**Self-propelled pallet stretch wrapper: product brief**

**Who needs it, and why**
- Warehouses and small factories, through packaging dealers. They wrap loads where they stand and have no floor to spare for a fixed machine.
- A battery machine that drives round a standing pallet and wraps it in stretch film.

**Loads and film**
- Pallets of 800 x 1,200 and 1,000 x 1,200 mm, 144 mm high. Loads, including what they stand on, from 500 mm square to 1,700 mm across the diagonal, up to 1,800 mm high.
- The film laps at least 40 mm onto the pallet.
- Film 500 mm wide on a 76 mm core, up to 250 mm across and 20 kg. Tension is adjustable, to at least 50 N from a full roll.

**Duty**
- One load in 5 minutes; 60 loads on a charge; recharged overnight from 110 to 240 V.
- Indoors, on level concrete.
- Parked by eye, up to 5 degrees askew, it must not touch the load.
- It needs no more than 900 mm of clear floor beyond the load's corners.

**Handling**
- One person moves it between loads, also with flat batteries. The handle takes 250 N downward.
- Under 2.4 m high and 270 kg ready for work. It ships upright on an 800 x 1,200 mm pallet.

**Safety**
- EN 415-6.
- It stops when it meets a person, without pushing on. Nothing that comes down may crush a foot.
- Low edges survive a step of 800 N.

**Business**
- 150 a year. List price about €9,000, so works cost under €4,500.
- We cut, form, weld and machine metal in house. Regional suppliers cast, forge, mould plastics and rubber, coat, and build electronics. Drives and controls come from catalogues.

## Design

**What the circle asks for**

The path's radius is half the load's diagonal plus 400 mm: 754 mm for the smallest load and 1,250 mm for the largest. The point that comes nearest to the load is a wheel hub, 303 mm from the middle, so a true circle leaves 97 mm to the corners. Parking 5 degrees askew beside a 1,000 x 1,200 pallet moves the centre by 1,181 x sin 5° = 103 mm. Dead reckoning leaves next to nothing for wheel slip or further parking errors, so the machine must find the pallet.

A feeler wheel is the obvious answer. It would have to run under the film, below 90 mm, where a pallet's side is blocks with fork openings between them. A laser distance sensor, 62 mm above the floor, does the job instead. It looks through a window in the skirt, 20 degrees toward the load from straight ahead, and sees the corner blocks before the machine reaches them. The controller then corrects the circle's centre.

**Two driven wheels and a castor**

Two wheels at different speeds steer any radius without a steering gear. Each motor with head, brake and encoder is 277 mm long. Laid across the axle, two take 554 mm before tyres, and the lift drive also wants the middle. So the motors lie lengthwise under the deck, and each turns its cross shaft through 2:1 bevel gears.

Each motor gives 0.64 N m x 16.8 x 2 x 80% = 17 N m at the wheel, or 544 N from both 125 mm wheels. Rolling takes about 75 N and film about 60 N, which leaves plenty for starting.

If a stop ever lifted the castor, a wheel would carry 252 x 9.81 / 2 = 1,240 N, 40 mm outside its bearing. That would bend the 20 mm C45 shaft to 50 N m / 785 mm³ = 64 MPa.

**Speed against stopping distance**

The controller keeps the outer wheel to 30 m/min. On a 1,800 mm load the film's top climbs 1,210 mm and comes down again. At 250 mm per lap, with two level laps at either end, that takes 13.7 laps. On the largest circle that is 108 m at 24.6 m/min, or 4.4 minutes.

The brakes, set to 0.5 N m, give 2 x 0.5 x 33.6 / 0.0625 = 538 N. With rolling drag they slow 252 kg, plus 133 kg for the spinning armatures, at (538 + 75) / 385 = 1.6 m/s². The machine stops in 0.5² / (2 x 1.6) = 78 mm. Add 3 mm to trip and 10 mm of delay, and 91 mm is needed. The sprung hoop at the leading end yields 110 mm. At the motors' full 35 m/min the laps would take 3.8 minutes, but a stop 106 + 3 + 12 = 121 mm.

**Weight in the nose**

The roll hangs beyond the axle, and braking pitches the machine toward it. Batteries, a 25 mm steel seat and its 12 mm rim therefore lie as deep in the nose as they fit. The seat alone is 32 kg, centred 324 mm behind the axle. I estimate the centre of mass at 132 mm behind the axle and 539 mm high with a full roll at the top. The castor then lifts at 9.81 x 132 / 539 = 2.4 m/s². Gear friction may raise braking to 1.9 m/s²; with brakes set to 0.65 N m it would come to 2.3, too near the castor's limit. Cast ballast would need a pattern; plate is cut to shape.

**Mast and lift**

A telescopic mast would save height that the brief doesn't ask for. A fixed one ends at 2,040 mm, or 2,112 with its beacon. It is a folded 4 mm channel, 100 x 110 mm, with flat bars welded at its open back as tracks.

A 20 mm lifting screw of 5 mm pitch would need 1,020 rpm for 85 mm/s, and over 1.85 m between simple bearings it whirls near 600. An 08B chain has no such limit. The lift drive repeats the traction drive's blocks, plate, pan and bevel gears: 11 N m x 2 / 0.0305 m, less losses, is 650 N. Carriage and full roll weigh about 400 N.

Eight acetal rollers guide the carriage. An aluminium plate hangs 14 mm under it and opens a switch when it is lifted, so a foot stops the lift. Round the spindle the plate is 250 mm wide, like a full roll; cut like the carriage's floor, it would leave up to 75 mm of the roll's rim bare.

**Film tension by hand**

Powered pre-stretch saves film, but adds motors, cost and weight high up. A spring that presses the roll's lower cone on cork meets the tension target on paper. The spring gives 300 N and a full roll 200 N: 500 x 0.4 x 0.0395 m = 7.9 N m, or 63 N of film pull at 125 mm radius. A knob sets it and a winged nut locks it.

**Making 150 a year**

Most pieces are laser-cut S235, folded or welded, then powder coated; they need no tools of their own. Blocks are milled from bar, and shafts, cones and guide rollers are turned. Duct and rail are sawn from stock sections. The HDPE hood is rotationally moulded, because an injection tool of its size can't be repaid at this volume. Gearmotors, gears, chain, bearings, castor, batteries, charger, switches and sensors are bought.

**Wiring and stop chain**

Two 12 V, 75 Ah batteries feed a 30 A fuse, a contactor and one control board on a bridge that also clamps the batteries. Two emergency stops, the brake release, the charger's interlock and the board's permit switch form one chain. It alone feeds contactor and brakes, so any break stops the machine. Motor leads rise through deck grommets. One drag chain serves the carriage's safety switch and another the photocell, which is set by hand for the wrap's top. Their leads come down in a duct inside the mast.

**Assembly and service**

The chassis is welded and coated first. Drive units are built on the bench, shimmed and screwed under the deck. Mast, carriage, chain, tiller, ballast, batteries and electrics follow. The hood is the last piece before the film roll and its brake screw. Four screws, reachable with the carriage parked, hold it. Its leads have a long loop, so it can stand beside the machine while plugged in. A knob on the rear wall lifts both wheel brakes for pushing.

**Check against the brief**

- Load height: met; the film starts at 90 mm and laps 54 mm onto the pallet, and the photocell can set its top up to 1,850 mm.
- Load sizes and parking: to be tested. A small load parked far out may hide its first corner, and then the machine won't start.
- Clear floor: met at about 770 mm on a true circle, and 810 of the 900 in the 15 degree turn that opens a cycle; the first lap after bad parking is to be tested.
- Film roll: met; a full roll clears the tiller's loop by 26 mm.
- Tension: 63 N by calculation; the cork's friction is to be tested.
- Time: to be tested. The laps take 4.4 minutes at that rise, which leaves 36 s to tie on the film, find the pallet and cut the film.
- Charge: to be tested. I estimate 12 Wh a load, so 60 take 720 of 1,800 Wh. At 10 A, 75 Ah returns overnight, from 110 to 240 V.
- Size: met, 1,029 x 648 x 2,112 mm, which is under 2.4 m and stands upright within an 800 x 1,200 mm pallet.
- Mass: met, about 230 kg, or 250 with a full roll, of 270 allowed; the scanner has yet to be added.
- Moving by hand: met under power. Pushing with flat batteries is to be tested, as the wheels then turn the motors through 33.6:1.
- Handle: 250 N on the far grip twists the 28 x 3 tube with about 135 N m, or 51 MPa of shear, which it holds, as S235 yields at 136. The welded handle box is to be tested.
- Stopping on contact: to be tested on the hoop's front, which yields straight back only, as 91 of its 110 mm are needed by calculation; missed higher up. The handle box leads the hoop by 46 mm. Its face is a stop button, but has no stroke to stop in. The tiller's loop also stands outside the hoop. While the machine wraps, a safety laser scanner must watch the way ahead, as wide as hoop, loop and the carriage's exit arm, which reaches 28 mm past the hoop, and stop it before it touches anyone, yet let the driver walk there when the handle is used; its place, its field and what it adds to the works cost have to be worked out.
- Feet: to be tested. The safety plate covers the rim of a full roll. A foot under its outer edge tilts it about two of its three posts, 208 mm from the edge and 42 mm from the switch, so the edge rises 208 / 42 = 5 mm before the switch has the 1 mm that opens it. That has to be tested with a foot at that edge.
- Step of 800 N: to be tested. Skids land on the floor at about 300 N, but a step on the hoop's corner may bring its pins to yield. That has to be worked out, and skids put under the corners if it does. The safety plate's rim hangs 45 mm above the floor when the carriage is down; its bending under a step has to be calculated too, and the rim stiffened if it yields.
- EN 415-6: to be assessed, with those gaps open.
- Cost: not costed; parts and hours have to be summed against €4,500 before release. The hand-set film brake, the three like drive units and the cut-and-folded steel serve it; the safety scanner, commonly well over €1,000, puts it at risk.

One margin is thin. A knob forced past the spring can spread the carriage's floor and lid with about 4 kN. The stepped foot of the carriage's back then relies on the film rollers' axles to share the load, which needs a test.

The model that follows doesn't yet show the scanner. Scanner, safety plate and braking each keep someone from being hurt, so we can't release the machine to you until the scanner is in and all three are tested.

design.py (build123d, millimetres) builds the pieces and their assembly, and ends with product, the parts list, where each made piece names the folder of its shop programs. Its other words: bodies: what moves as one, the first standing still; joins: how the copies of a body hold; joints: a tree, each at 0 in the pose drawn; stops: copies that meet at the end of a range; couples: gears, screws, belts and cables; followers: pushed along until they touch; rolls: how it runs on the floor; springs: their two ends; cables: drawn only; order: each copy with the way it comes from, and how far; show: about six seconds of the product at work; along: threaded on before the wire is fixed; carries: the load of its use; yearly: how many are made in a year; spec: the ratings, loads, sizes and flows of such a product; drives: what moves each axis; tools: tool points with their payload. Part 1 of 5:

FILE: design.py
"""Self-propelled pallet stretch wrapper: two traction drives, a castor, and a film carriage that a chain lifts along a fixed mast.

The origin lies on the floor under the drive axle. +X is the keypad's side, +Y the film end, which leads.
"""
import functools
from collections import namedtuple
from math import acos, atan2, cos, degrees, pi, radians, sin, sqrt, tan

from build123d import *


SIDES = (1, -1)
UP, DOWN, NEAR, FAR, BACK, NOSE = (0, 0, 1), (0, 0, -1), (1, 0, 0), (-1, 0, 0), (0, 1, 0), (0, -1, 0)
PITCH = {3: 0.5, 4: 0.7, 5: 0.8, 6: 1, 8: 1.25, 10: 1.5, 12: 1.75}
CLEAR = {3: 3.4, 4: 4.5, 5: 5.5, 6: 6.6, 8: 9, 10: 11, 12: 13}
SINK = {5: 11.3}
CLINCH = {4: (5.4, 7.9, 2), 6: (8.7, 11, 4)}  # self-clinching nuts: hole, outside, height
WASHER_T = 1.6
EDGE_BREAK = 0.3  # on the open cut edges of the sheet pieces that are too long to tumble

# Chassis
NOSE_Y, DECK_R, DECK_T, DECK_TOP = -260, 299, 12, 117
DECK_UNDER = DECK_TOP - DECK_T
DECK_BACK, DECK_EAR = 96, 292
WELL_X, WELL_Y = 246, 68
SKIRT_T, SKIRT_Z = 3, 15
BAND_T, BAND_Z, BAND_H, BAND_END = 2, 23, 80, -213
BAND_SCREW_Y, BAND_SCREW_Z = (-223, -249), (37, 89)
# Where the safety plate doesn't lead them, the carriage and a 250 mm roll pass wall, hood, tiller and box with the 25 mm that ISO 13854 asks for a finger.
WALL_T, WALL_HALF, WALL_TOP, WALL_GAP, WALL_SILL = 5, 222, 480, (86, -97), DECK_TOP  # rear wall
WALL_BACK = DECK_BACK + WALL_T
CHAIN_SLOT = (84, 21)
MOTOR_GROMMETS, SIDE_GROMMET, GROMMET_HOLE, GROMMET_BORE = [(74, -95), (-45, -140), (-74, -95)], (244, -100), 30, 24
GROMMETS = MOTOR_GROMMETS + [(s * SIDE_GROMMET[0], SIDE_GROMMET[1]) for s in SIDES]
RELEASE_AT, RELEASE_DEPTH, RELEASE_H, RELEASE_LEVER = (-195, 300), 60, 14, (54, 240)  # knob that lifts both wheel brakes, and where it pulls on each motor
CABLE_STOP_Y, CABLE_STOP_W, CABLE_STOP_T = -250, 20, 6  # lugs under the deck on which the Bowden cables' sheaths bear
ADJUSTER_THREAD, ADJUSTER_HEAD, ADJUSTER_SOCKET, BOWDEN_D, BOWDEN_WIRE = (-14, 10), 10, 7, 5, 1.5
CASTOR_Y, CASTOR_D, CASTOR_TRAIL, CASTOR_HOLES, CASTOR_PLATE_T = -440, 80, 35, (80, 60), 4

# Distance sensor. Its beam leaves the skirt's far side at the height of the pallet's blocks, under the film, and looks ahead along the corners' circle
BEAM_Z, BEAM_TOE, BEAM_WINDOW_Y, BEAM_WINDOW, BEAM_SETBACK = 62, 20, -108, (48, 30), 30  # the toe is its angle from straight ahead toward the load
RANGER, RANGER_LENS, RANGER_GLAND, RANGER_SCREWS = (12, 22, 32), (8, 18), (6, 4), 25.4  # miniature sensor housing with two M3 threads
SENSOR_LUG_T, SENSOR_LUG_FOOT, SENSOR_SEAT, SENSOR_SEAT_PLAY = 6, 22, 2, 0.5

# Hood
HOOD_HALF, HOOD_BACK, HOOD_WALL, LIP, LIP_Z, LIP_SLOPE = 300, 130, 5, 14, 130, 30
HOOD_DRAFT, HOOD_LEAN, HOOD_CORNER, LIP_CORNER, SHOULDER_R = 0.8, 3, 44, 34, 40
ROOF_Z, ROOF_R_ALONG, ROOF_R_ACROSS = 653, 1200, 500
SPINE_TOP, SPINE_CREST_Y, SPINE_R, SPINE_ARC, SPINE_NOSE_R = 709, 100, 1400, 25.5, 200
SPINE_ROOT_Z, SPINE_HALF, SPINE_ENDS, SPINE_DRAFT = 450, (85, 125), (-600, 100), 11
TAIL_Y, TAIL_Z, ARCH_Z = 78, 17, 129
ARCH = [(-38, DECK_TOP), (-24, ARCH_Z), (38, ARCH_Z), (TAIL_Y, 88), (TAIL_Y, TAIL_Z)]
MOULD_FLOOR, MOULD_KEEL_Y, MOULD_KEEL_Z = 104, 50, 4  # closed underside that is routed off
OPENING_HALF, OPENING_TOP, HOOP_NOTCH = WALL_HALF + 4, WALL_TOP + 4, (293, 50)
SLOT_FRONT, SLOT_FLARE, TRIM_R = -35, 12, 8
SLOT_NEAR, SLOT_FAR = (55, 60, WALL_GAP[0]), (-75, 38, WALL_GAP[1])  # the slot's side at the mast, where it widens, and its side at the carriage
HOOD_SCREWS = [(s * x, 94) for s in SIDES for x in (237, 257)]  # above the parked carriage's floor, so the hood comes off without power
SWITCH_Y, SWITCH_Z, PANEL_HOLE = (-138, -84), 483, 22.5  # 22.5 mm panel holes to IEC 60947-5-1
HOOD_CENTRING = [(x, NOSE_Y + y) for x, y in ((282, 0), (0, -282), (-282, 0))]  # buffers on the deck
STOP_XY = (-185, -150)  # emergency stop

# Keypad
KEYPAD_XY, KEYPAD_SUNK, KEYPAD, KEYPAD_T = (174, -169), 9.5, (200, 136), 2
KEYPAD_WINDOW, KEYPAD_SCREWS, RECESS_SLOPE = (164, 120), (184, 120), 55
KEYS = [(x, y) for y in (38, 14) for x in (-47, -22)] + [(x, y) for y in (-15, -39) for x in (-61, -36, -11)] + [(46, -19)]
START_KEY, KEY_D, START_KEY_D, KEY_HOLE = (46, -39), 14, 20, 8
DISPLAY_AT, DISPLAY, WINDOW_T = (34, 22), (57, 30), 1.5
LAMPS = [(-69 + 13 * k, -54) for k in range(12)]
KEY_BOARD, KEY_BOARD_GAP, BOARD_T, BOARD_R, KEY_STEM = (160, 118), 10, 1.6, 5, 6.8
KEY_BOARD_SCREWS = [(-73, 50), (73, 50), (-73, -3), (73, -3), (-3, 50), (5, -28), (73, -42)]

# Drive units, all three alike inside
AXLE_Z, WHEEL_D, TYRE_W, HUB_D, HUB_W = 62.5, 125, 50, 106, 53
UNIT_X, LIFT_X = 182, 31  # where the motors' axes cross the shafts
BLOCK_IN, BLOCK_T, BLOCK_FRONT, BLOCK_REAR, PAN_T = 41, 20, 48, 43, 2
BLOCK_OUT, BLOCK_HALF, BLOCK_SCREW, PLATE_SCREW, DOWEL = BLOCK_IN + BLOCK_T, DECK_UNDER - AXLE_Z, 18, 25, (6, 20)
SHAFT_D, SHAFT_BODY_D, SHAFT_BEARING, SPACER = 20, 26, (20, 47, 14), (28, 7)  # bearing 6204
SEAT_X, BLOCK_SEAT = BLOCK_OUT - SHAFT_BEARING[2], SHAFT_BEARING[1] - 0.02
FLOATING_SEAT, RETAINER_R, RETAINER_WASHER = SHAFT_BEARING[1] + 0.02, 29, (5.3, 15, 1.2)
HUB_X, HUB_SEAT = BLOCK_OUT + SPACER[1], 38
MOTOR_PLATE_T, MOTOR_PLATE_H, MOTOR_PILOT, MOTOR_PCD = 10, 84, 40, 52  # 63 mm planetary head
MOTOR_SHAFT_D, MOTOR_SHAFT_L, MOTOR_SHOULDER, PINION_WASHER = 14, 25, (17, 3.5), (5.3, 18, 2)
FLANGE_Y, MOTOR_SEAT, MOTOR_LEAD, MOTOR_BOSS = BLOCK_FRONT + MOTOR_PLATE_T, MOTOR_PILOT + 0.02, 228, 48
BEVEL_MODULE, BEVEL_FACE, PINION_TEETH, CROWN_TEETH = 2.5, 13, 16, 32
SHIM_T, SPACER_X = 0.5, SEAT_X - SPACER[1]  # a pack of DIN 988 shims behind each gear, 0.2 to 0.8, sets the mesh to 0.1 to 0.2 of backlash
CROWN_FRONT, CROWN_BACK, PINION_BACK = 16, SPACER_X - SHIM_T, FLANGE_Y - MOTOR_SHOULDER[1] - SHIM_T
PINION_FRONT = PINION_BACK - MOTOR_SHAFT_L - 0.5
KEY_W, KEY_SEAT, KEY_L, KEYWAY_TOP, MOTOR_KEY = 6, 3.5, 20, 12.8, (5, 3, 18)  # parallel keys to DIN 6885
CROWN_KEY_X, HUB_KEY_X = 28, HUB_X + 19
CHAIN_PITCH, SPROCKET_TEETH, CHAIN_ROLLER, CHAIN_SPANS = 12.7, 15, 8.5, 151.5  # chain 08B-1
SPROCKET_R = CHAIN_PITCH / 2 / sin(pi / SPROCKET_TEETH)
SPROCKET_W, SPROCKET_HUB = 7.2, (LIFT_X - SPACER_X, 22)
IDLER_Z = AXLE_Z + CHAIN_SPANS * CHAIN_PITCH
IDLER_AXLE, IDLER_W, IDLER_GROOVE, CLIP_GROOVE = (12, 20, 17), 12, 16.2, 1.1  # ends, shoulder and seat; groove to DIN 471

# Mast
MAST_W, MAST_D, MAST_T, MAST_Y, MAST_TOP = 100, 110, 4, 25, 2040
MAST_SLOT, TRACK_W = 50, 23  # the open back and the flat bars beside it
FOOT_T, FOOT_HALF, FOOT_FRONT, FOOT_BACK, FOOT_SCREW = 10, 97, -70, 67, (78, 47)
MAST_Z = DECK_TOP + FOOT_T
MAST_IN, MAST_FRONT, MAST_BACK = MAST_W / 2 - MAST_T, MAST_Y - MAST_D / 2, MAST_Y + MAST_D / 2
CAP_H, CAP_HALF, CAP_PLAY, TENSION_X = 72, 46.5, 0.2, 34
EAR_T, EAR_Y, EAR_H, EAR_SCREW_Y, EAR_SCREW_Z = 3, (50, 86), 90, 63, (2023, 1986)
CAP_SCREW = (-12, 2023)
BEACON_Y, BEACON_D, BEACON_H, BEACON_SCREW, BEACON_LEAD = 12, 60, 72, 20, (-22, -1)
DUCT_X, DUCT, DUCT_WALL, DUCT_Z = -29, (25, 15), 2, (240, 2005)
DUCT_RIVET_Z, CLIP_Y, CLIP_Z, CLIP_BORE = (1987, 1380, 1298, 730, 270), -10, (840, 717), (8.5, 5.5)
MAST_LEAD_Z, LOOM_SLOT, SENSOR_LEAD, MAST_GROMMET = 180, (26, 30), (15, 1362), (12, 8)
BUFFER_D, BUFFER_H, BUFFER_X, BUFFER_Y, BUFFER_STUD = 20, 15, 22, 62, 10

RAIL, RAIL_Z, RAIL_Y = 20, (725, 1940), -18
RAIL_MOUTH, RAIL_LIP, RAIL_ROOM = 10, 2.5, (16, 6.5)
RAIL_X = -MAST_W / 2 - RAIL
SLIDER_Z, SLIDER, SLIDER_FRONT, SLIDER_RANGE = 1787, (42, 50, 56), -58, (-880, 90)
SLIDER_R, SLIDER_TONGUE = 5, (2, RAIL_MOUTH - 0.2)
CLAMP_Z, T_NUT_L, PHOTOCELL_XY, PHOTOCELL_D, PHOTOCELL_H = 14, 30, (-14, -18), 18, 70
DRAG_X, DRAG_Y, DRAG_R, DRAG_SECTION, DRAG_PITCH = -20, -44, 35, (15, 20), 17
DRAG_LOOP_Z, DRAG_FIXED_Z, DRAG_MOVING_Z = 1238, 1340, 1790
DRAG_END_W, DRAG_END_HOLES = 7, (8, 22)
GUARD_GAP = DRAG_Y - DRAG_SECTION[1] / 2 - SLIDER_FRONT  # between the chain and the slider's guard, which passes its fixed leg
DRAG_BRACKET_T, DRAG_FOOT_T, DRAG_FOOT_X, DRAG_FOOT_Z = 2, 2, (DRAG_X + DRAG_R + DRAG_SECTION[0] / 2, 42), (1305, 1343)
DRAG_FOOT_SCREWS = [(35, 1334), (35, 1314)]

# Tiller
TILLER_D, TILLER_Z, TILLER_Y, LOOP_X, LOOP_R, RISER_R = 28, 895, 24, 129, 197, 70
RISER_Y = TILLER_Y + 2 * LOOP_R
TILLER_PLATE, TILLER_PLATE_T, TILLER_SCREWS = (76, 68), 6, 46
TILLER_WALL, TILLER_PAD_T = 3, 8
BOX_Z, BOX_W, BOX_H, BOX_Y, TRAY_T, COVER_T, TRAY_LIP = 1000, 136, 58, (386, 456), 3, 1.5, 22
BAR_Y, BAR_Z, BAR_D, BAR_L, GRIP_D, GRIP_L, GRIP_END = 436, 1028, 22, 404, 30, 134, (34, 12)
GRIP_FLANGE = (42, 14)
GRIP_STRETCH, BAR_WALL, DOUBLER, DOUBLER_T = 0.6, 2, (116, 54), 4
RISER_TOP = BOX_Z + TRAY_T + DOUBLER_T
JOG_Y = 412
BUTTON_X, BUTTON_Y, BUTTON_HOLE, COVER_SCREW = (-51, -29, 29, 51), 404, 16.2, (42, 15)
# The box overhangs the hoop, so its whole leading face is the stop button: a flat pad that a hand, a body or a beam presses.
TILLER_STOP, TILLER_STOP_Z, TILLER_STOP_SCREW, TILLER_STOP_BASE, TILLER_STOP_LEAD, TILLER_STOP_HOLE = (130, 34, 12), 1038, 45, 4, (20, 7), 8

# Carriage, at the height where it stands
LIFT_RANGE = (-90, 1320)
BACK_HALF, BACK_T, BACK_Y, CHEEK_Y, CHEEK_STEP = 54, 4, 142, 88, (112, 238)
FLOOR_Z, FLOOR_T, LID_Z, LID_T = 160, 8, 748, 8
TROLLEY_X, TROLLEY_T, TROLLEY_FRONT = 10, 10, 33
TROLLEY_Z = (MAST_Z + BUFFER_H - LIFT_RANGE[0], MAST_TOP - MAST_T - BUFFER_H - LIFT_RANGE[1])
TROLLEY_TABS, TAB_L, WINDOW_Z = (295, 470, 645), 40, (380, 552)
ROLLER_D, ROLLER_FLANGE, ROLLER_PLAY, ROLLER_BEARING, ROLLER_SPACER = 40, (48, 3), 0.3, (10, 30, 9), (16, 7)  # bearing 6200
ROLLER_SEAT, FLANGE_PLAY = ROLLER_BEARING[1] - 0.08, 1
INNER_Y, OUTER_Y = MAST_BACK - MAST_T - ROLLER_D / 2 - ROLLER_PLAY, MAST_BACK + ROLLER_D / 2 + ROLLER_PLAY
INNER_Z, OUTER_Z = (330, 620), (275, 682)
ROLLER_X = TROLLEY_X + TROLLEY_T + ROLLER_SPACER[1]
SLEEVE_D, SLEEVE_HOLE, SLEEVE_L = 14, 16, BACK_HALF + 1 - ROLLER_X - ROLLER_BEARING[2]
COMB_T, COMB_Z, COMB_PINS, KEEPER_Y, KEEPER_D = 6, AXLE_Z + 31.5 * CHAIN_PITCH, (92, 16), 43, 12
COMB_PIN, COMB_HOLE, COMB_FLOAT = (8, 45), 8.4, 1  # the comb and its keeper float between the welded plates, and the pins in them
COMB_GRIP = 2 * (TROLLEY_X + TROLLEY_T) + COMB_FLOAT
SPINDLE, GUIDE_POST, EXIT_POST = (136, 252), (-20, 300), (-294, 152)
POST_D, POST_COLLAR, PLUG_HEAD = 22, (10.5, 2), 8
POST_WALL, POST_AXLE_D, POST_BEARING, PLUG_SPIGOT = 1.5, 7.96, (8, 16, 5), 14  # bearing 688
POST_PLAY = 0.5  # end float
SAFETY_T, SAFETY_TRAVEL, SAFETY_POSTS, SAFETY_POST_D, SAFETY_SWITCH, SAFETY_SWITCH_L = 3, 14, [(-262, 155), (40, 298), (100, 190)], 7.1, (-40, 214), 50
END_OF_LINE = 100  # ohms in series with the switch's contact, by which a shorted lead is told from a free plate
SAFETY_Z = FLOOR_Z - FLOOR_T - SAFETY_TRAVEL - SAFETY_T
SAFETY_RIM = 250  # the safety plate's width round the spindle, that of a full roll

# The safety switch's lead runs in a drag chain on the mast's far side. Fixed at half the stroke, it keeps 18 of straight leg at either end
LIFT_DRAG_X, LIFT_DRAG_Y, LIFT_DRAG_R, LIFT_DRAG_SECTION, LIFT_DRAG_PITCH = -60, 41, 28, (12, 16), 13
LIFT_DRAG_MOVING_Z, LIFT_DRAG_TAB, LIFT_DRAG_HOLES = 560, (26, 4), (8, 20)
LIFT_DRAG_FIXED_Z, LIFT_DRAG_LOOP_Z = LIFT_DRAG_MOVING_Z + sum(LIFT_RANGE) / 2, LIFT_DRAG_MOVING_Z + LIFT_RANGE[0] / 2 - 18
ARM_T, ARM_LEGS, ARM_HOLES, ARM_H = 2, (26, 18), (18, 12), 30  # along the cheek and out from it
ARM_Y = LIFT_DRAG_Y + LIFT_DRAG_R + LIFT_DRAG_SECTION[0] / 2 + DRAG_END_W
SAFETY_LEAD, SAFETY_CLIP_Z = (LIFT_DRAG_Y - LIFT_DRAG_R, LIFT_DRAG_FIXED_Z + 50), (400, 530)  # its way into the mast, and its clips on the carriage

# Film roll and brake
FILM_D, FILM_W, CORE_BORE, CORE_D, CORE_L = 140, 500, 76, 88, 510  # standard 76 mm film core
LINING, LINING_T, STUB_D, STUB_L = (98, 60), 3, 16, 20
CONE_D, CONE_FLANGE, CONE_TAPER, CONE_ROOT_D, CONE_NECK_D = 100, 6, 12, 80, 74  # the taper wedges in cores of 75 to 77
CONE_NOSE, CONE_TIP_D = 22, 54  # the nose catches a roll that is set down 11 aside
CONE_SPARE, CORE_BED = 6, 2
CONE_FLOAT = 1  # end float under the stub's washer, so that the spring alone presses the cone on its lining
CORE_Z = FLOOR_Z + LINING_T + CONE_FLANGE + CONE_SPARE
CORE_TOP = CORE_Z + CORE_L
TOP_CONE_D, TOP_CONE_FLANGE, HOUSING_D, HOUSING_H, BRAKE_THREAD = 90, 9, 90, 22, 12
TOP_CONE_NOSE, TOP_CONE_FLOOR, TOP_CONE_SPIGOT, TOP_CONE_TIP_D, HOUSING_PCD, HOUSING_ROOM = 23, 4, 74.6, 58, 70, 2
BRAKE_SPRING, BRAKE_FREE, BRAKE_COILS, BRAKE_SLACK, BRAKE_SQUEEZE = (24, 3, 23), 30, 3, 7, 3.5  # outside, wire, fitted length
TIP_D, TIP_H, TIP_GUIDE, TIP_JOURNAL, TIP_THREAD, TIP_END, THRUST_T = 26, 3, 17.5, 10, 12, 2.9, 4
SPRING_Z = CORE_TOP - TOP_CONE_NOSE + TOP_CONE_FLOOR + THRUST_T
TIP_Z = SPRING_Z + BRAKE_SPRING[2]
BRAKE_LIFT = LID_Z - CORE_TOP - TOP_CONE_FLANGE
KNOB_Z, KNOB_D, KNOB_H, KNOB_THREAD, LOCK_D, LOCK_H = 830, 75, 40, 20, 70, 38
BRAKE_ROD_L = KNOB_Z + KNOB_THREAD - TIP_Z - TIP_H + TIP_THREAD
# The knob can go 18 further down: 3.5 to the full squeeze, 10 for a flush core of 500, 2 for a bore of 77 and 2.5 for worn cork.
BRAKE_REACH = KNOB_Z - (LID_Z + LID_T + HOUSING_H + LOCK_H - 4)

# Bumper hoop: two long pins carry it, each in a bush of the rear wall and one of a hanger under the deck
HOOP_D, HOOP_WALL, HOOP_X, HOOP_Z, HOOP_Y, HOOP_R = 20, 2, 270, 28, 412, 160
HOOP_TOE, HOOP_LEG = 18, 30  # the legs turn in behind the hood's tails, and end a stroke short of the tyres
BUMPER_TRAVEL, BUMPER_PIN_D, BUMPER_PIN_X, HOOP_PASSAGE = 110, 14, (LIFT_X + UNIT_X) / 2, (238, 44)
SKID_Y, SKID_L, SKID_T, SKID_Z, SKID_R = HOOP_Y - 30, 36, 6, 7, 6
BUSH_L, BUSH_D, BUSH_FLANGE, BUMPER_RING, BUMPER_COLLAR = 27, 18, (25, 3), (22, 8), (25, 12)  # collar to DIN 705
GUIDE_D, GUIDE_L = 24, BUSH_L - BUSH_FLANGE[1] - WALL_T
BUMPER_BUFFER = (13.5, GUIDE_D, 12)  # bore, outside, length; stretched on the pin, it catches the hoop when the springs throw it out
HANGER, HANGER_Y, HANGER_SCREW, TAB_T, TAB_W = (40, 20), -140, 11, 4, 24
SENSOR_RISE, SENSOR_L, SENSOR_GAP = 30, 42, 4.5  # the gap is more than the buffers yield, and the switch loses its tab within 3 mm
BUSH_BACK, HANGER_BUSH, GUIDE_Y = WALL_BACK + BUSH_FLANGE[1], HANGER_Y + HANGER[1] / 2 + BUSH_FLANGE[1], DECK_BACK - GUIDE_L
COLLAR_Y, TAB_Y = GUIDE_Y - BUMPER_BUFFER[2], HANGER_BUSH - BUSH_L - SENSOR_GAP
BUMPER_PIN_L = HOOP_Y - HOOP_D / 2 - TAB_Y
BUMPER_SPRING, BUMPER_FREE, BUMPER_COILS = (18, 1.4, COLLAR_Y - BUMPER_COLLAR[1] - HANGER_BUSH), 248, 32  # 18 N each at rest, 47 at the end

# Batteries and electrics
# The seat and the batteries lie as far into the nose as they go: they balance a full roll at the top of the mast.
SEAT_R, SEAT_BACK, SEAT_T, RIM_T = 270, -165, 25, 12
SEAT_SCREWS = [(s * x, y) for s in SIDES for x, y in ((240, -210), (90, -490))]
BATTERY, BATTERY_X, BATTERY_Y, POLE_X, POLE_Y, POLE_D, POLE_H = (170, 260, 215), 86, -325, 50, 112, 18, 14
POLE_LUG, POLE_LUG_T, POLE_THREAD = (28, 26), 2, 12  # M6 insert terminals
BATTERY_Z = DECK_TOP + SEAT_T
BRIDGE_T, BRIDGE_HALF, BRIDGE_FOOT, BRIDGE_L, BRIDGE_FOOT_L, BRIDGE_Y, PAD_SQUEEZE = 4, 186, 216, 200, 120, -340, 1
BRIDGE_Z = BATTERY_Z + RIM_T
BRIDGE_TOP = BATTERY_Z + BATTERY[2] + BUFFER_H - PAD_SQUEEZE + BRIDGE_T
BRIDGE_PADS = [(s * 70, y) for s in SIDES for y in (-82, 82)]
BRIDGE_SCREWS = [(s * 204, y) for s in SIDES for y in (-45, 45)]
BOARD_AT, BOARD, BOARD_GAP = (85, 5), (170, 130), 10
BOARD_SCREWS = [(x, y) for x in (-80, 0, 80) for y in (-60, 60)] + [(-80, 0), (80, 0)]
SOCKETS = {"far motor": (-60, 57), "lift motor": (-13, 57), "near motor": (34, 57), "plus": (72, 44), "minus": (72, 26),
           "far encoder": (-60, -6), "lift encoder": (-13, -6), "near encoder": (34, -6), "feed": (-76, -12), "charger": (-76, -24), "coil": (-76, -36),
           "tiller": (-60, -52), "beacon": (-42, -52), "upper limit": (-30, -52), "photocell": (-16, -52), "safety plate": (0, -52), "lower limit": (16, -52),
           "far bumper": (30, -52), "near bumper": (44, -52), "release": (58, -52), "distance": (59, -38), "keypad": (76, -14), "start": (76, -27), "main switch": (76, -37), "stop": (76, -47)}
KEYPAD_SOCKET, SOCKET_H, FEED_SOCKET_H = (40, 50), 7, 11
CHARGER_AT, CHARGER, CHARGER_SCREW = (-135, 0), (76, 160, 55), 88
CONTACTOR_AT, CONTACTOR_SCREW, FUSE_AT, FUSE_SCREW = (-42, -45), 32, (-42, 50), 36
CONTACTOR, CONTACTOR_STUDS, FUSE, FUSE_STUDS, STUD_H = (44, 50, 58), (-14, 14), (26, 58, 22), (-18, 18), 12
BLADES_AT, BLADES, BLADE_STUDS = (-80, 50), (24, 58, 22), (-18, 0, 18)
INLET_AT, INLET_CUTOUT, INLET_DEPTH, INLET_SCREW, EARTH_AT = (-180, 62), (28, 20), 24, 20, (-263, -215)  # IEC 60320 C14 inlet in the skirt's far side
LUG_T, LUG_L = 0.6, 18


# ---------------------------------------------------------------- holes, places and sketches

Drilled = namedtuple("Drilled", "at along d depth tap pitch sink ream blind", defaults=(0, 0, 0, 0, False))


def tapped(size, points, along, depth, blind=False, pitch=None):
    """Tapped holes; a blind one is drilled three pitches deeper than its thread."""
    pitch = pitch or PITCH[size]
    return [Drilled(p, along, round(size - pitch + 0.01, 1), depth, size, pitch, blind=blind) for p in points]


def sunk(size, points, along, depth):
    """Clearance holes for countersunk screws."""
    return [Drilled(p, along, CLEAR[size], depth, sink=SINK[size]) for p in points]


def plain(d, points, along, depth, ream=False):
    return [Drilled(p, along, d - ream * (0.5 if d > 13 else 0.2), depth, ream=d * ream) for p in points]


def doweled(d, points, along, depth):
    """Blind reamed holes."""
    return [h._replace(blind=True) for h in plain(d, points, along, depth, ream=True)]


def drilled_to(h):
    """Where a blind hole's drill point begins."""
    return h.depth + (3 * h.pitch or 0.5)


def at(point=(0, 0, 0), way=UP, x_dir=None):
    return Location(Plane(point, x_dir=x_dir, z_dir=way))


def mouths(place, holes, lift=0):
    """The places of the screws that go into holes, lift above their mouths."""
    return [place * at(h.at, -Vector(h.along)) * Pos(0, 0, lift) for h in holes]


def far_sides(place, holes):
    """The places of the nuts behind through holes."""
    return [place * at(Vector(h.at) + Vector(h.along) * h.depth, h.along) for h in holes]


def circle_of(pcd, count, start=0):
    return [(pcd / 2 * cos(a), pcd / 2 * sin(a)) for a in (radians(start + 360 * k / count) for k in range(count))]


def corners(width, height):
    return [(i * width / 2, j * height / 2) for i in SIDES for j in SIDES]


def profile(*points):
    """A half section (radius, height) to revolve about Z."""
    with BuildSketch(Plane.XZ) as half:
        Polygon(*points)
    return half.sketch


def hole_form(h):
    r = (h.tap or h.ream or h.d) / 2
    mouth = [(0, 0), (h.sink / 2, 0), (r, r - h.sink / 2)] if h.sink else [(0, 0), (r, 0)]
    end = drilled_to(h)
    floor = [(h.d / 2, -h.depth), (h.d / 2, -end), (0, -end - 0.3 * h.d)] if h.blind else [(0, -h.depth)]
    with BuildPart() as form:
        revolve(profile(*mouth, (r, -h.depth), *floor), Axis.Z)
    return form.part


def drill(holes):
    add([at(h.at, -Vector(h.along)) * hole_form(h) for h in holes], mode=Mode.SUBTRACT)


def break_edges(edges, size):
    """A size of 0 leaves them square, as the laser cuts them."""
    if size:
        chamfer(edges, size)


def disc(d, low, high, mode=Mode.ADD):
    with Locations((0, 0, (low + high) / 2)):
        Cylinder(d / 2, high - low, mode=mode)


def block(xs, ys, zs, mode=Mode.ADD):
    with Locations((sum(xs) / 2, sum(ys) / 2, sum(zs) / 2)):
        Box(abs(xs[1] - xs[0]), abs(ys[1] - ys[0]), abs(zs[1] - zs[0]), mode=mode)


def punch(points, d):
    with Locations(*points):
        Circle(d / 2, mode=Mode.SUBTRACT)


def outline(points, radius, mode=Mode.ADD):
    """A closed outline with rounded corners."""
    with BuildLine() as line:
        FilletPolyline(*points, radius=radius, close=True)
    add(Face(Wire(line.edges())), mode=mode)


def folded(plane, points, t):
    """The section of a folded sheet. The points follow one face, the metal lies to its left, and each bend has an inner radius of t."""
    path = [Vector(*p) for p in points]
    left = [Vector(-(b - a).Y, (b - a).X).normalized() for a, b in zip(path, path[1:])]
    other = [p + (a + b) * (t / (1 + a.dot(b))) for p, a, b in zip(path, left[:1] + left, left + left[-1:])]
    turns_left = [a.cross(b).Z > 0 for a, b in zip(left, left[1:])]
    with BuildSketch(plane) as section:
        with BuildLine():
            FilletPolyline(*path, radius=[2 * t if k else t for k in turns_left])
            FilletPolyline(*other, radius=[t if k else 2 * t for k in turns_left])
            Line(path[0], other[0])
            Line(path[-1], other[-1])
        make_face()
    return section.sketch


def nose_plan(half, back, z=0, corner=0):
    """A half round nose with straight sides that run back to y = back."""
    with BuildSketch(Plane.XY.offset(z)) as plan:
        with BuildLine():
            ThreePointArc((-half, NOSE_Y), (0, NOSE_Y - half), (half, NOSE_Y))
            Polyline((half, NOSE_Y), (half, back), (-half, back), (-half, NOSE_Y))
        make_face()
        if corner:
            fillet(plan.vertices().group_by(Axis.Y)[-1], corner)
    return plan.sketch


def roof_plane(x, y):
    """The plane that touches the hood's roof over x, y."""
    across = sqrt(ROOF_R_ACROSS ** 2 - x ** 2)
    radius = ROOF_R_ALONG - ROOF_R_ACROSS + across
    high = sqrt(radius ** 2 - y ** 2)
    return Plane((x, y, ROOF_Z - ROOF_R_ALONG + high), x_dir=(0, high, -y), z_dir=(x, across * y / radius, across * high / radius))


KEYPAD_PLANE, STOP_PLANE = roof_plane(*KEYPAD_XY).offset(-KEYPAD_SUNK), roof_plane(*STOP_XY)
SIDE_X = HOOD_HALF - LIP - (SWITCH_Z - 100) * tan(radians(HOOD_DRAFT))
SWITCH_PLANES = [Plane((SIDE_X, y, SWITCH_Z), x_dir=BACK, z_dir=(cos(radians(HOOD_DRAFT)), 0, sin(radians(HOOD_DRAFT)))) for y in SWITCH_Y]
UNITS = [(UNIT_X, 0), (-UNIT_X, 0), (LIFT_X, MAST_Y)]
MAST_H = MAST_TOP - MAST_Z
BOX_D, BOX_MID = BOX_Y[1] - BOX_Y[0], sum(BOX_Y) / 2
RAIL_SCREW_Z = [SLIDER_Z + CLAMP_Z + end + s * (T_NUT_L + 7) / 2 for end, s in zip(SLIDER_RANGE, (-1, 1))] + [RAIL_Z[0] + 25]
RAIL_FLOOR = RAIL - RAIL_LIP - RAIL_ROOM[1]

BLOCK_POINTS = corners(2 * BLOCK_IN + BLOCK_T, 2 * BLOCK_SCREW)
DECK_BLOCK_HOLES = plain(CLEAR[8], [(x + i, y + j, DECK_T) for x, y in UNITS for i, j in BLOCK_POINTS], DOWN, DECK_T)
DECK_HANGER_HOLES = plain(CLEAR[8], [(s * BUMPER_PIN_X + k * HANGER_SCREW, HANGER_Y, DECK_T) for s in SIDES for k in SIDES], DOWN, DECK_T)
DECK_EARTH_HOLES = tapped(5, [(*EARTH_AT, 0)], UP, DECK_T)
FOOT_POINTS = [(s * FOOT_SCREW[0], k * FOOT_SCREW[1]) for s in SIDES for k in (-1, 0, 1)]
DECK_FOOT_HOLES = tapped(10, [(x, MAST_Y + y, DECK_T) for x, y in FOOT_POINTS], DOWN, DECK_T)
DECK_SEAT_HOLES = tapped(10, [(x, y, DECK_T) for x, y in SEAT_SCREWS], DOWN, DECK_T)
DECK_CASTOR_HOLES = tapped(8, [(x, CASTOR_Y + y, 0) for x, y in corners(*CASTOR_HOLES)], UP, DECK_T)
DECK_BUFFER_HOLES = tapped(6, [(*p, DECK_T) for p in HOOD_CENTRING], DOWN, DECK_T)
DECK_HOLES = DECK_BUFFER_HOLES + DECK_BLOCK_HOLES + DECK_HANGER_HOLES + DECK_EARTH_HOLES + DECK_FOOT_HOLES + DECK_SEAT_HOLES + DECK_CASTOR_HOLES
SKIRT_HOLES = [h for s in SIDES for h in plain(CLEAR[6], [(s * DECK_R, y, z - SKIRT_Z) for y in BAND_SCREW_Y for z in BAND_SCREW_Z], (-s, 0, 0), SKIRT_T)]
SKIRT_INLET_HOLES = tapped(3, [(-DECK_R, INLET_AT[0] + s * INLET_SCREW, INLET_AT[1] - SKIRT_Z) for s in SIDES], NEAR, SKIRT_T)
BAND_HOLES = [h for s in SIDES for h in plain(7, [(s * (DECK_R + BAND_T), y, z - BAND_Z) for y in BAND_SCREW_Y for z in BAND_SCREW_Z], (-s, 0, 0), BAND_T)]
WALL_BUSH_HOLES = plain(BUSH_D, [(s * BUMPER_PIN_X, HOOP_Z, 0) for s in SIDES], UP, WALL_T, ream=True)
GUIDE_HOLES = plain(BUSH_D, [(0, 0, 0)], UP, GUIDE_L, ream=True)
HANGER_H = DECK_UNDER - SKIRT_Z
HANGER_SENSOR_HOLES = tapped(12, [(0, HANGER[1] / 2, HOOP_Z + SENSOR_RISE - SKIRT_Z)], NOSE, HANGER[1], pitch=1)
HANGER_HOLES = (HANGER_SENSOR_HOLES + plain(BUSH_D, [(0, HANGER[1] / 2, HOOP_Z - SKIRT_Z)], NOSE, HANGER[1], ream=True)
                + tapped(8, [(s * HANGER_SCREW, 0, HANGER_H) for s in SIDES], DOWN, 15, blind=True))
BUMPER_PIN_HOLES = tapped(8, [(0, 0, 0)], UP, 15, blind=True)
WALL_POST_HOLES = tapped(5, [(x, z, 0) for x, z in HOOD_SCREWS], UP, WALL_T)
WALL_HOLES = WALL_BUSH_HOLES + WALL_POST_HOLES
HOOD_BACK_HOLES = plain(6.5, [(x, HOOD_BACK, z) for x, z in HOOD_SCREWS], NOSE, HOOD_WALL + 1)
HOOD_KEYPAD_HOLES = plain(CLEAR[4], [tuple(KEYPAD_PLANE.from_local_coords(p)) for p in corners(*KEYPAD_SCREWS)], tuple(-KEYPAD_PLANE.z_dir), HOOD_WALL + 1)
HOOD_SWITCH_HOLES = [h for p in (*SWITCH_PLANES, STOP_PLANE) for h in plain(PANEL_HOLE, [tuple(p.offset(0.5).origin)], tuple(-p.z_dir), HOOD_WALL + 2)]
HOOD_HOLES = HOOD_BACK_HOLES + HOOD_KEYPAD_HOLES + HOOD_SWITCH_HOLES
BLOCK_FRONT_HOLES = tapped(8, [(-BLOCK_FRONT, s * PLATE_SCREW, BLOCK_T / 2) for s in SIDES], NEAR, 17, blind=True)
BLOCK_DOWEL_HOLES = doweled(DOWEL[0], [(-BLOCK_FRONT, 0, BLOCK_T / 2)], NEAR, DOWEL[1] / 2 + 1)
BLOCK_HOLES = (BLOCK_FRONT_HOLES + BLOCK_DOWEL_HOLES + tapped(8, [(s * BLOCK_SCREW, BLOCK_HALF, BLOCK_T / 2) for s in SIDES], NOSE, 15, blind=True)
               + tapped(4, [(s * BLOCK_SCREW, -BLOCK_HALF, BLOCK_T / 2) for s in SIDES], BACK, 8, blind=True))
LOCATING_HOLES = BLOCK_HOLES + tapped(5, [(s * RETAINER_R, 0, BLOCK_T) for s in SIDES], DOWN, 11, blind=True)
CABLE_STOP_HOLES = tapped(6, [(0, 0, 0)], DOWN, CABLE_STOP_T)
SENSOR_LUG_HOLES = plain(CLEAR[3], [(0, s * RANGER_SCREWS / 2, 0) for s in SIDES], UP, SENSOR_LUG_T)
FOOT_HOLES = tapped(6, [(s * BUFFER_X, BUFFER_Y - MAST_Y, FOOT_T) for s in SIDES], DOWN, FOOT_T)
CAP_POINTS = [CAP_SCREW] + [(EAR_SCREW_Y, z) for z in EAR_SCREW_Z]
LIMIT_Z = (INNER_Z[0] + LIFT_RANGE[0] + 5, INNER_Z[1] + LIFT_RANGE[1] - 5)
LIMIT_LEAD = (8, LIMIT_Z[1] + 10)


def mast_side(side, points):
    return [(side * MAST_W / 2, y - MAST_Y, z - MAST_Z) for y, z in points]


def mast_front(points):
    return [(x, -MAST_D / 2, z - MAST_Z) for x, z in points]


TILLER_PAD_HOLES = tapped(8, [(*p, TILLER_PAD_T) for p in corners(TILLER_SCREWS, TILLER_SCREWS)], DOWN, TILLER_PAD_T)
MAST_CLIP_HOLES = plain(CLEAR[4], mast_side(1, [(CLIP_Y, z) for z in CLIP_Z]), FAR, MAST_T)
MAST_CAP_HOLES = [h for s in SIDES for h in plain(CLEAR[6], mast_side(s, CAP_POINTS), (-s, 0, 0), MAST_T)]
MAST_RAIL_HOLES = tapped(4, mast_side(-1, [(RAIL_Y, z) for z in RAIL_SCREW_Z]), NEAR, MAST_T)
MAST_LIMIT_HOLES = tapped(12, mast_side(-1, [(INNER_Y, z) for z in LIMIT_Z]), NEAR, MAST_T, pitch=1)
MAST_DUCT_HOLES = plain(4.1, mast_front([(DUCT_X, z) for z in DUCT_RIVET_Z]), BACK, MAST_T)
MAST_DRAG_HOLES = tapped(4, mast_front(DRAG_FOOT_SCREWS), BACK, MAST_T)
MAST_LIFT_DRAG_HOLES = tapped(4, mast_side(-1, [(SAFETY_LEAD[0], LIFT_DRAG_FIXED_Z + up) for up in LIFT_DRAG_HOLES]), NEAR, MAST_T)
MAST_HOLES = MAST_CLIP_HOLES + MAST_CAP_HOLES + MAST_RAIL_HOLES + MAST_LIMIT_HOLES + MAST_DUCT_HOLES + MAST_DRAG_HOLES + MAST_LIFT_DRAG_HOLES
CAP_BUFFER_HOLES = tapped(6, [(s * BUFFER_X, BUFFER_Y - MAST_Y, -MAST_T) for s in SIDES], UP, MAST_T)
CAP_NUT_HOLES = [h for s in SIDES for h in plain(CLINCH[6][0], [(s * (MAST_IN - CAP_PLAY), y - MAST_Y, z - MAST_TOP) for y, z in CAP_POINTS], (-s, 0, 0), MAST_T)]
CAP_HOLES = CAP_BUFFER_HOLES + CAP_NUT_HOLES + plain(CLEAR[6], [(s * TENSION_X, 0, 0) for s in SIDES], DOWN, MAST_T)
DUCT_LEAD_Z = (SENSOR_LEAD[1], LIMIT_LEAD[1] - 50)
DUCT_HOLES = plain(4.1, [(0, -DUCT[1] / 2, z - DUCT_Z[0]) for z in DUCT_RIVET_Z], BACK, DUCT_WALL)
DUCT_HOLES += plain(10, [(DUCT[0] / 2, 0, DUCT_LEAD_Z[0] - DUCT_Z[0])], FAR, DUCT_WALL) + plain(12, [(-3, DUCT[1] / 2, DUCT_LEAD_Z[1] - DUCT_Z[0])], NOSE, DUCT_WALL)
DUCT_HOLES += plain(10, [(-5, DUCT[1] / 2, SAFETY_LEAD[1] - DUCT_Z[0])], NOSE, DUCT_WALL)
IDLER_HOLES = tapped(6, [(0, d / 2, s * TENSION_X) for s, d in ((1, IDLER_AXLE[2]), (-1, IDLER_AXLE[1]))], NOSE, IDLER_AXLE[1])
RAIL_HOLES = plain(CLEAR[4], [(RAIL - RAIL_FLOOR, 0, z - RAIL_Z[0]) for z in RAIL_SCREW_Z], NEAR, RAIL_FLOOR)
SLIDER_BRACKET_HOLES = tapped(4, [(x, SLIDER_FRONT - RAIL_Y, -18) for x in (-12, -30)], BACK, 10, blind=True)
SLIDER_HOLES = (SLIDER_BRACKET_HOLES + plain(CLEAR[6], [(-SLIDER[0], 0, CLAMP_Z)], NEAR, SLIDER[0] + 2)
                + tapped(PHOTOCELL_D, [(*PHOTOCELL_XY, SLIDER[2] / 2)], DOWN, 14, blind=True, pitch=1))
TRAY_HOLES = [h for s in SIDES for h in tapped(3, [(k * COVER_SCREW[0], s * (BOX_D / 2 - COVER_T), COVER_SCREW[1]) for k in SIDES], (0, -s, 0), TRAY_T)]
COVER_HOLES = plain(CLINCH[4][0], [(s * TILLER_STOP_SCREW, BOX_D / 2, TILLER_STOP_Z - BOX_Z) for s in SIDES], NOSE, COVER_T)
TROLLEY_ROLLER_HOLES = tapped(10, [(y, z, TROLLEY_T) for y, zs in ((INNER_Y, INNER_Z), (OUTER_Y, OUTER_Z)) for z in zs], DOWN, TROLLEY_T)
COMB_POINTS = [(COMB_PINS[0], COMB_Z + s * COMB_PINS[1]) for s in SIDES]
PIN_POINTS = COMB_POINTS + [(KEEPER_Y, COMB_Z)]
TROLLEY_HOLES = TROLLEY_ROLLER_HOLES + plain(COMB_HOLE, [(*p, TROLLEY_T) for p in PIN_POINTS], DOWN, TROLLEY_T)
BACK_ARM_HOLES = tapped(4, [(-BACK_HALF, ARM_Y + ARM_HOLES[0] - BACK_Y, LIFT_DRAG_MOVING_Z - down - FLOOR_Z) for down in DRAG_END_HOLES], NEAR, BACK_T)
BACK_CLIP_HOLES = plain(CLEAR[4], [(SAFETY_SWITCH[0] + CLIP_BORE[0], -BACK_T, z - FLOOR_Z) for z in SAFETY_CLIP_Z], BACK, BACK_T)
BACK_HOLES = BACK_ARM_HOLES + BACK_CLIP_HOLES
FLOOR_STUB_HOLES = tapped(8, [(*SPINDLE, FLOOR_T)], DOWN, FLOOR_T)
FLOOR_POST_HOLES = sunk(5, [(*p, 0) for p in (GUIDE_POST, EXIT_POST)], UP, FLOOR_T)
FLOOR_SWITCH_HOLES = tapped(12, [(*SAFETY_SWITCH, FLOOR_T)], DOWN, FLOOR_T, pitch=1)
FLOOR_HOLES = FLOOR_STUB_HOLES + FLOOR_POST_HOLES + FLOOR_SWITCH_HOLES
SAFETY_HOLES = plain(SAFETY_POST_D, [(*p, SAFETY_T) for p in SAFETY_POSTS], DOWN, SAFETY_T)
LID_POST_HOLES = sunk(5, [(*p, LID_T) for p in (GUIDE_POST, EXIT_POST)], DOWN, LID_T)
POST_AXLE_HOLES = tapped(5, [(0, 0, 0)], UP, 14, blind=True) + tapped(5, [(0, 0, LID_Z - FLOOR_Z)], DOWN, 14, blind=True)
HOUSING_HOLES = tapped(5, [(*p, 0) for p in circle_of(HOUSING_PCD, 3, 90)], UP, 12, blind=True)

RIM_HOLES = tapped(6, [(x, BRIDGE_Y + y, RIM_T) for x, y in BRIDGE_SCREWS], DOWN, RIM_T)
SEAT_HOLES = plain(CLEAR[10], [(*p, SEAT_T) for p in SEAT_SCREWS], DOWN, SEAT_T)
SHAFT_END_HOLE, TIP_HOLE = [tapped(d, [(0, 0, z)], DOWN, depth, blind=True)[0] for d, z, depth in ((8, 0, 17), (BRAKE_THREAD, TIP_H, TIP_THREAD))]
LID_HOUSING_HOLES = plain(CLEAR[5], [(SPINDLE[0] + h.at[0], SPINDLE[1] + h.at[1], 0) for h in HOUSING_HOLES], UP, LID_T)
LID_HOLES = LID_POST_HOLES + LID_HOUSING_HOLES
BRIDGE_H = BRIDGE_TOP - BRIDGE_Z
BRIDGE_PAD_HOLES = tapped(6, [(*p, BRIDGE_H - BRIDGE_T) for p in BRIDGE_PADS], UP, BRIDGE_T)
BRIDGE_BOARD_HOLES = tapped(3, [(BOARD_AT[0] + x, BOARD_AT[1] + y, BRIDGE_H) for x, y in BOARD_SCREWS], DOWN, BRIDGE_T)
BRIDGE_GEAR_HOLES = tapped(4, [(x, y + s * reach, BRIDGE_H) for (x, y), reach in ((CHARGER_AT, CHARGER_SCREW), (CONTACTOR_AT, CONTACTOR_SCREW), (FUSE_AT, FUSE_SCREW), (BLADES_AT, FUSE_SCREW)) for s in SIDES], DOWN, BRIDGE_T)
BRIDGE_HOLES = BRIDGE_PAD_HOLES + BRIDGE_BOARD_HOLES + BRIDGE_GEAR_HOLES
PANEL_HOLES = plain(4.2, [(*p, KEYPAD_T) for p in KEY_BOARD_SCREWS], DOWN, KEYPAD_T) + plain(3, [(*p, KEYPAD_T) for p in LAMPS], DOWN, KEYPAD_T, ream=True)


# ---------------------------------------------------------------- chassis

def make_deck():
    with BuildPart() as deck:
        with BuildSketch():
            add(nose_plan(DECK_R, -WELL_Y))
            Polygon((-WELL_X, -WELL_Y), (WELL_X, -WELL_Y), (WELL_X, WELL_Y), (DECK_EAR, WELL_Y), (DECK_EAR, DECK_BACK),
                    (-DECK_EAR, DECK_BACK), (-DECK_EAR, WELL_Y), (-WELL_X, WELL_Y))
            fillet([v for v in vertices() if abs(abs(v.Y) - WELL_Y) < 0.1], 6)
            with Locations((0, MAST_Y)):
                RectangleRounded(CHAIN_SLOT[1], CHAIN_SLOT[0], 5, mode=Mode.SUBTRACT)
            punch(GROMMETS, GROMMET_HOLE)
        extrude(amount=DECK_T)
        drill(DECK_HOLES)
    return deck.part


def make_skirt(edge=EDGE_BREAK):
    high = DECK_UNDER - SKIRT_Z
    with BuildPart() as skirt:
        extrude(nose_plan(DECK_R, -WELL_Y, corner=2 * SKIRT_T), high)
        extrude(nose_plan(DECK_R - SKIRT_T, -WELL_Y - SKIRT_T, corner=SKIRT_T), high, mode=Mode.SUBTRACT)
        block((-WELL_X, WELL_X), (-2 * WELL_Y, 0), (0, high), Mode.SUBTRACT)
        with BuildSketch(Plane.YZ.offset(-DECK_R)):
            with Locations((INLET_AT[0], INLET_AT[1] - SKIRT_Z)):
                RectangleRounded(*INLET_CUTOUT, 2)
        extrude(amount=SKIRT_T, mode=Mode.SUBTRACT)
        with BuildSketch(Plane.YZ.offset(-DECK_R)):
            with Locations((BEAM_WINDOW_Y, BEAM_Z - SKIRT_Z)):
                RectangleRounded(*BEAM_WINDOW, 4)
        extrude(amount=SKIRT_T, mode=Mode.SUBTRACT)
        break_edges(skirt.edges(Select.LAST).filter_by(Plane.YZ), edge)
        drill(SKIRT_HOLES + SKIRT_INLET_HOLES)
    return skirt.part


def make_rear_skirt():
    """Carries the skirt on behind the wheel, inside the hood's tail."""
    with BuildPart() as skirt:
        with BuildSketch() as side:
            Rectangle(DECK_BACK - WELL_Y, DECK_UNDER - SKIRT_Z, align=Align.MIN)
            fillet(side.vertices().group_by(Axis.Y)[0], 4)
        extrude(amount=SKIRT_T)
    return skirt.part


def make_nose_band(edge=EDGE_BREAK):
    with BuildPart() as band:
        extrude(nose_plan(DECK_R + BAND_T, BAND_END), BAND_H)
        extrude(nose_plan(DECK_R, 0), BAND_H, mode=Mode.SUBTRACT)
        break_edges(band.edges().filter_by(Plane.XY) + band.edges().filter_by(Axis.Z).group_by(Axis.Y)[-1], edge)
        drill(BAND_HOLES)
    return band.part


def make_rear_wall(edge=EDGE_BREAK):
    half = [(HOOP_PASSAGE[0], SKIRT_Z - 1), HOOP_PASSAGE, (DECK_EAR + 1, HOOP_PASSAGE[1]), (DECK_EAR + 1, DECK_TOP), (WALL_HALF, DECK_TOP), (WALL_HALF, WALL_TOP)]
    gap = [(WALL_GAP[0], WALL_TOP), (WALL_GAP[0], WALL_SILL), (WALL_GAP[1], WALL_SILL), (WALL_GAP[1], WALL_TOP)]
    with BuildPart() as wall:
        with BuildSketch():
            outline(half + gap + [(-x, y) for x, y in half[::-1]], 4)
            punch([RELEASE_AT], BUTTON_HOLE)
        extrude(amount=WALL_T)
        break_edges(wall.edges().filter_by(Plane.XY), edge)
        drill(WALL_HOLES)
    return wall.part


def make_cable_stop():
    """Welded under the deck. It takes the sheath of a Bowden cable, through an adjuster, so that the wire lifts the brake's lever."""
    high = DECK_UNDER - AXLE_Z
    with BuildPart() as stop:
        with BuildSketch():
            Circle(CABLE_STOP_W / 2)
            with Locations((0, high / 2)):
                Rectangle(CABLE_STOP_W, high)
        extrude(amount=-CABLE_STOP_T)
        drill(CABLE_STOP_HOLES)
    return stop.part


def make_sensor_lug():
    """Welded under the deck in the chassis jig, along the beam. The distance sensor lies level in its seat; Y = 0 is the beam's height."""
    with BuildPart() as lug:
        with BuildSketch() as side:
            with Locations((0, -SENSOR_LUG_FOOT)):
                Rectangle(RANGER[1], DECK_UNDER - BEAM_Z + SENSOR_LUG_FOOT, align=(Align.CENTER, Align.MIN))
            fillet(side.vertices().group_by(Axis.Y)[0], 3)
        extrude(amount=SENSOR_LUG_T)
        with BuildSketch(Plane.XY.offset(SENSOR_LUG_T)):
            Rectangle(RANGER[1], RANGER[2] + SENSOR_SEAT_PLAY)
        extrude(amount=-SENSOR_SEAT, mode=Mode.SUBTRACT)
        drill(SENSOR_LUG_HOLES)
    return lug.part


def make_battery_seat():
    with BuildPart() as seat:
        with BuildSketch():
            add(nose_plan(SEAT_R, SEAT_BACK, corner=10))
        extrude(amount=SEAT_T)
        drill(SEAT_HOLES)
    return seat.part


def make_seat_rim():
    with BuildPart() as rim:
        with BuildSketch():
            add(nose_plan(SEAT_R, SEAT_BACK, corner=10))
            with Locations((0, BATTERY_Y)):
                RectangleRounded(2 * BATTERY_X + BATTERY[0] + 2, BATTERY[1] + 2, 5, mode=Mode.SUBTRACT)
            punch(SEAT_SCREWS, 12)
        extrude(amount=RIM_T)
        drill(RIM_HOLES)
    return rim.part


def make_bridge():
    t = BRIDGE_T
    path = [(-BRIDGE_FOOT, 0), (-BRIDGE_HALF + t, 0), (-BRIDGE_HALF + t, BRIDGE_H - t), (BRIDGE_HALF - t, BRIDGE_H - t), (BRIDGE_HALF - t, 0), (BRIDGE_FOOT, 0)]
    with BuildPart() as bridge:
        extrude(folded(Plane.XZ, path, t), BRIDGE_L / 2, both=True)
        with BuildSketch(Plane.YZ):
            side = [(BRIDGE_FOOT_L / 2, 0), (BRIDGE_FOOT_L / 2, 6 * t), (BRIDGE_L / 2, BRIDGE_H - 6 * t), (BRIDGE_L / 2, BRIDGE_H)]
            Polygon(*side, *[(-y, z) for y, z in side[::-1]])
        extrude(amount=BRIDGE_FOOT, both=True, mode=Mode.INTERSECT)
        with BuildSketch():
            with Locations(*BRIDGE_SCREWS):
                Circle(3.5)
        extrude(amount=t, mode=Mode.SUBTRACT)
        drill(BRIDGE_HOLES)
    return bridge.part


# ---------------------------------------------------------------- hood and keypad

def upright_at_back(part):
    return [e for e in part.edges() if e.center().Y > 0 and abs(e.tangent_at(0.5).Z) > 0.8]


def hood_shell(w):
    """Walls and crowned roof, w inside the skin."""
    axis_z, r = ROOF_Z - ROOF_R_ALONG, ROOF_R_ACROSS - w
    arc = [(r * sin(radians(a)), ROOF_R_ACROSS - ROOF_R_ALONG - r * cos(radians(a))) for a in range(-45, 46, 9)]
    with BuildPart() as shell:
        extrude(nose_plan(HOOD_HALF - LIP - w, 300, z=100), 700, taper=HOOD_DRAFT)
        split(bisect_by=Plane((0, HOOD_BACK - 8 - w, 100), z_dir=(0, -cos(radians(HOOD_LEAN)), -sin(radians(HOOD_LEAN)))))
        fillet(upright_at_back(shell), HOOD_CORNER - w)
        with BuildSketch(Plane.XY.offset(axis_z)):
            with BuildLine():
                Spline(*arc, tangents=((1, -1), (1, 1)))
                Polyline(arc[-1], (arc[-1][0], -300), (arc[0][0], -300), arc[0])
            make_face()
        revolve(axis=Axis((0, 0, axis_z), FAR), revolution_arc=180, mode=Mode.INTERSECT)
        fillet(shell.faces().sort_by(Axis.Z)[-1].edges(), SHOULDER_R - w)
    return shell.part


def hood_spine(w):
    """The ridge that rises from the nose and closes round the mast."""
    with BuildPart() as spine:
        with BuildSketch(Plane.YZ):
            with BuildLine():
                crest = CenterArc((SPINE_CREST_Y, SPINE_TOP - SPINE_R), SPINE_R - w, 85, SPINE_ARC)
                nose = JernArc(crest @ 1, crest % 1, SPINE_NOSE_R - w, 35)
                Polyline(nose @ 1, ((nose @ 1).X, SPINE_ROOT_Z), ((crest @ 0).X, SPINE_ROOT_Z), crest @ 0)
            make_face()
        extrude(amount=200, both=True)
        with BuildSketch(Plane.XY.offset(SPINE_ROOT_Z)):
            Polygon((w - SPINE_HALF[0], SPINE_ENDS[0]), (SPINE_HALF[0] - w, SPINE_ENDS[0]), (SPINE_HALF[1] - w, SPINE_ENDS[1] - w), (w - SPINE_HALF[1], SPINE_ENDS[1] - w))
        extrude(amount=300, taper=SPINE_DRAFT, mode=Mode.INTERSECT)
        fillet(upright_at_back(spine), 36 - w)
        top = spine.faces().filter_by(GeomType.CYLINDER).sort_by(SortBy.AREA)[-1]
        fillet([e for e in top.edges() if abs(e.center().X) > 10 or e.center().Y > 0], 24 - w)
    return spine.part


def hood_lip(w):
    with BuildPart() as lip:
        extrude(nose_plan(HOOD_HALF - w, HOOD_BACK - w, z=w + MOULD_KEEL_Z, corner=LIP_CORNER - w), LIP_Z - MOULD_KEEL_Z - w - w * tan(radians(LIP_SLOPE / 2)))
        extrude(lip.faces().sort_by(Axis.Z)[-1], 45, taper=LIP_SLOPE)
    return lip.part
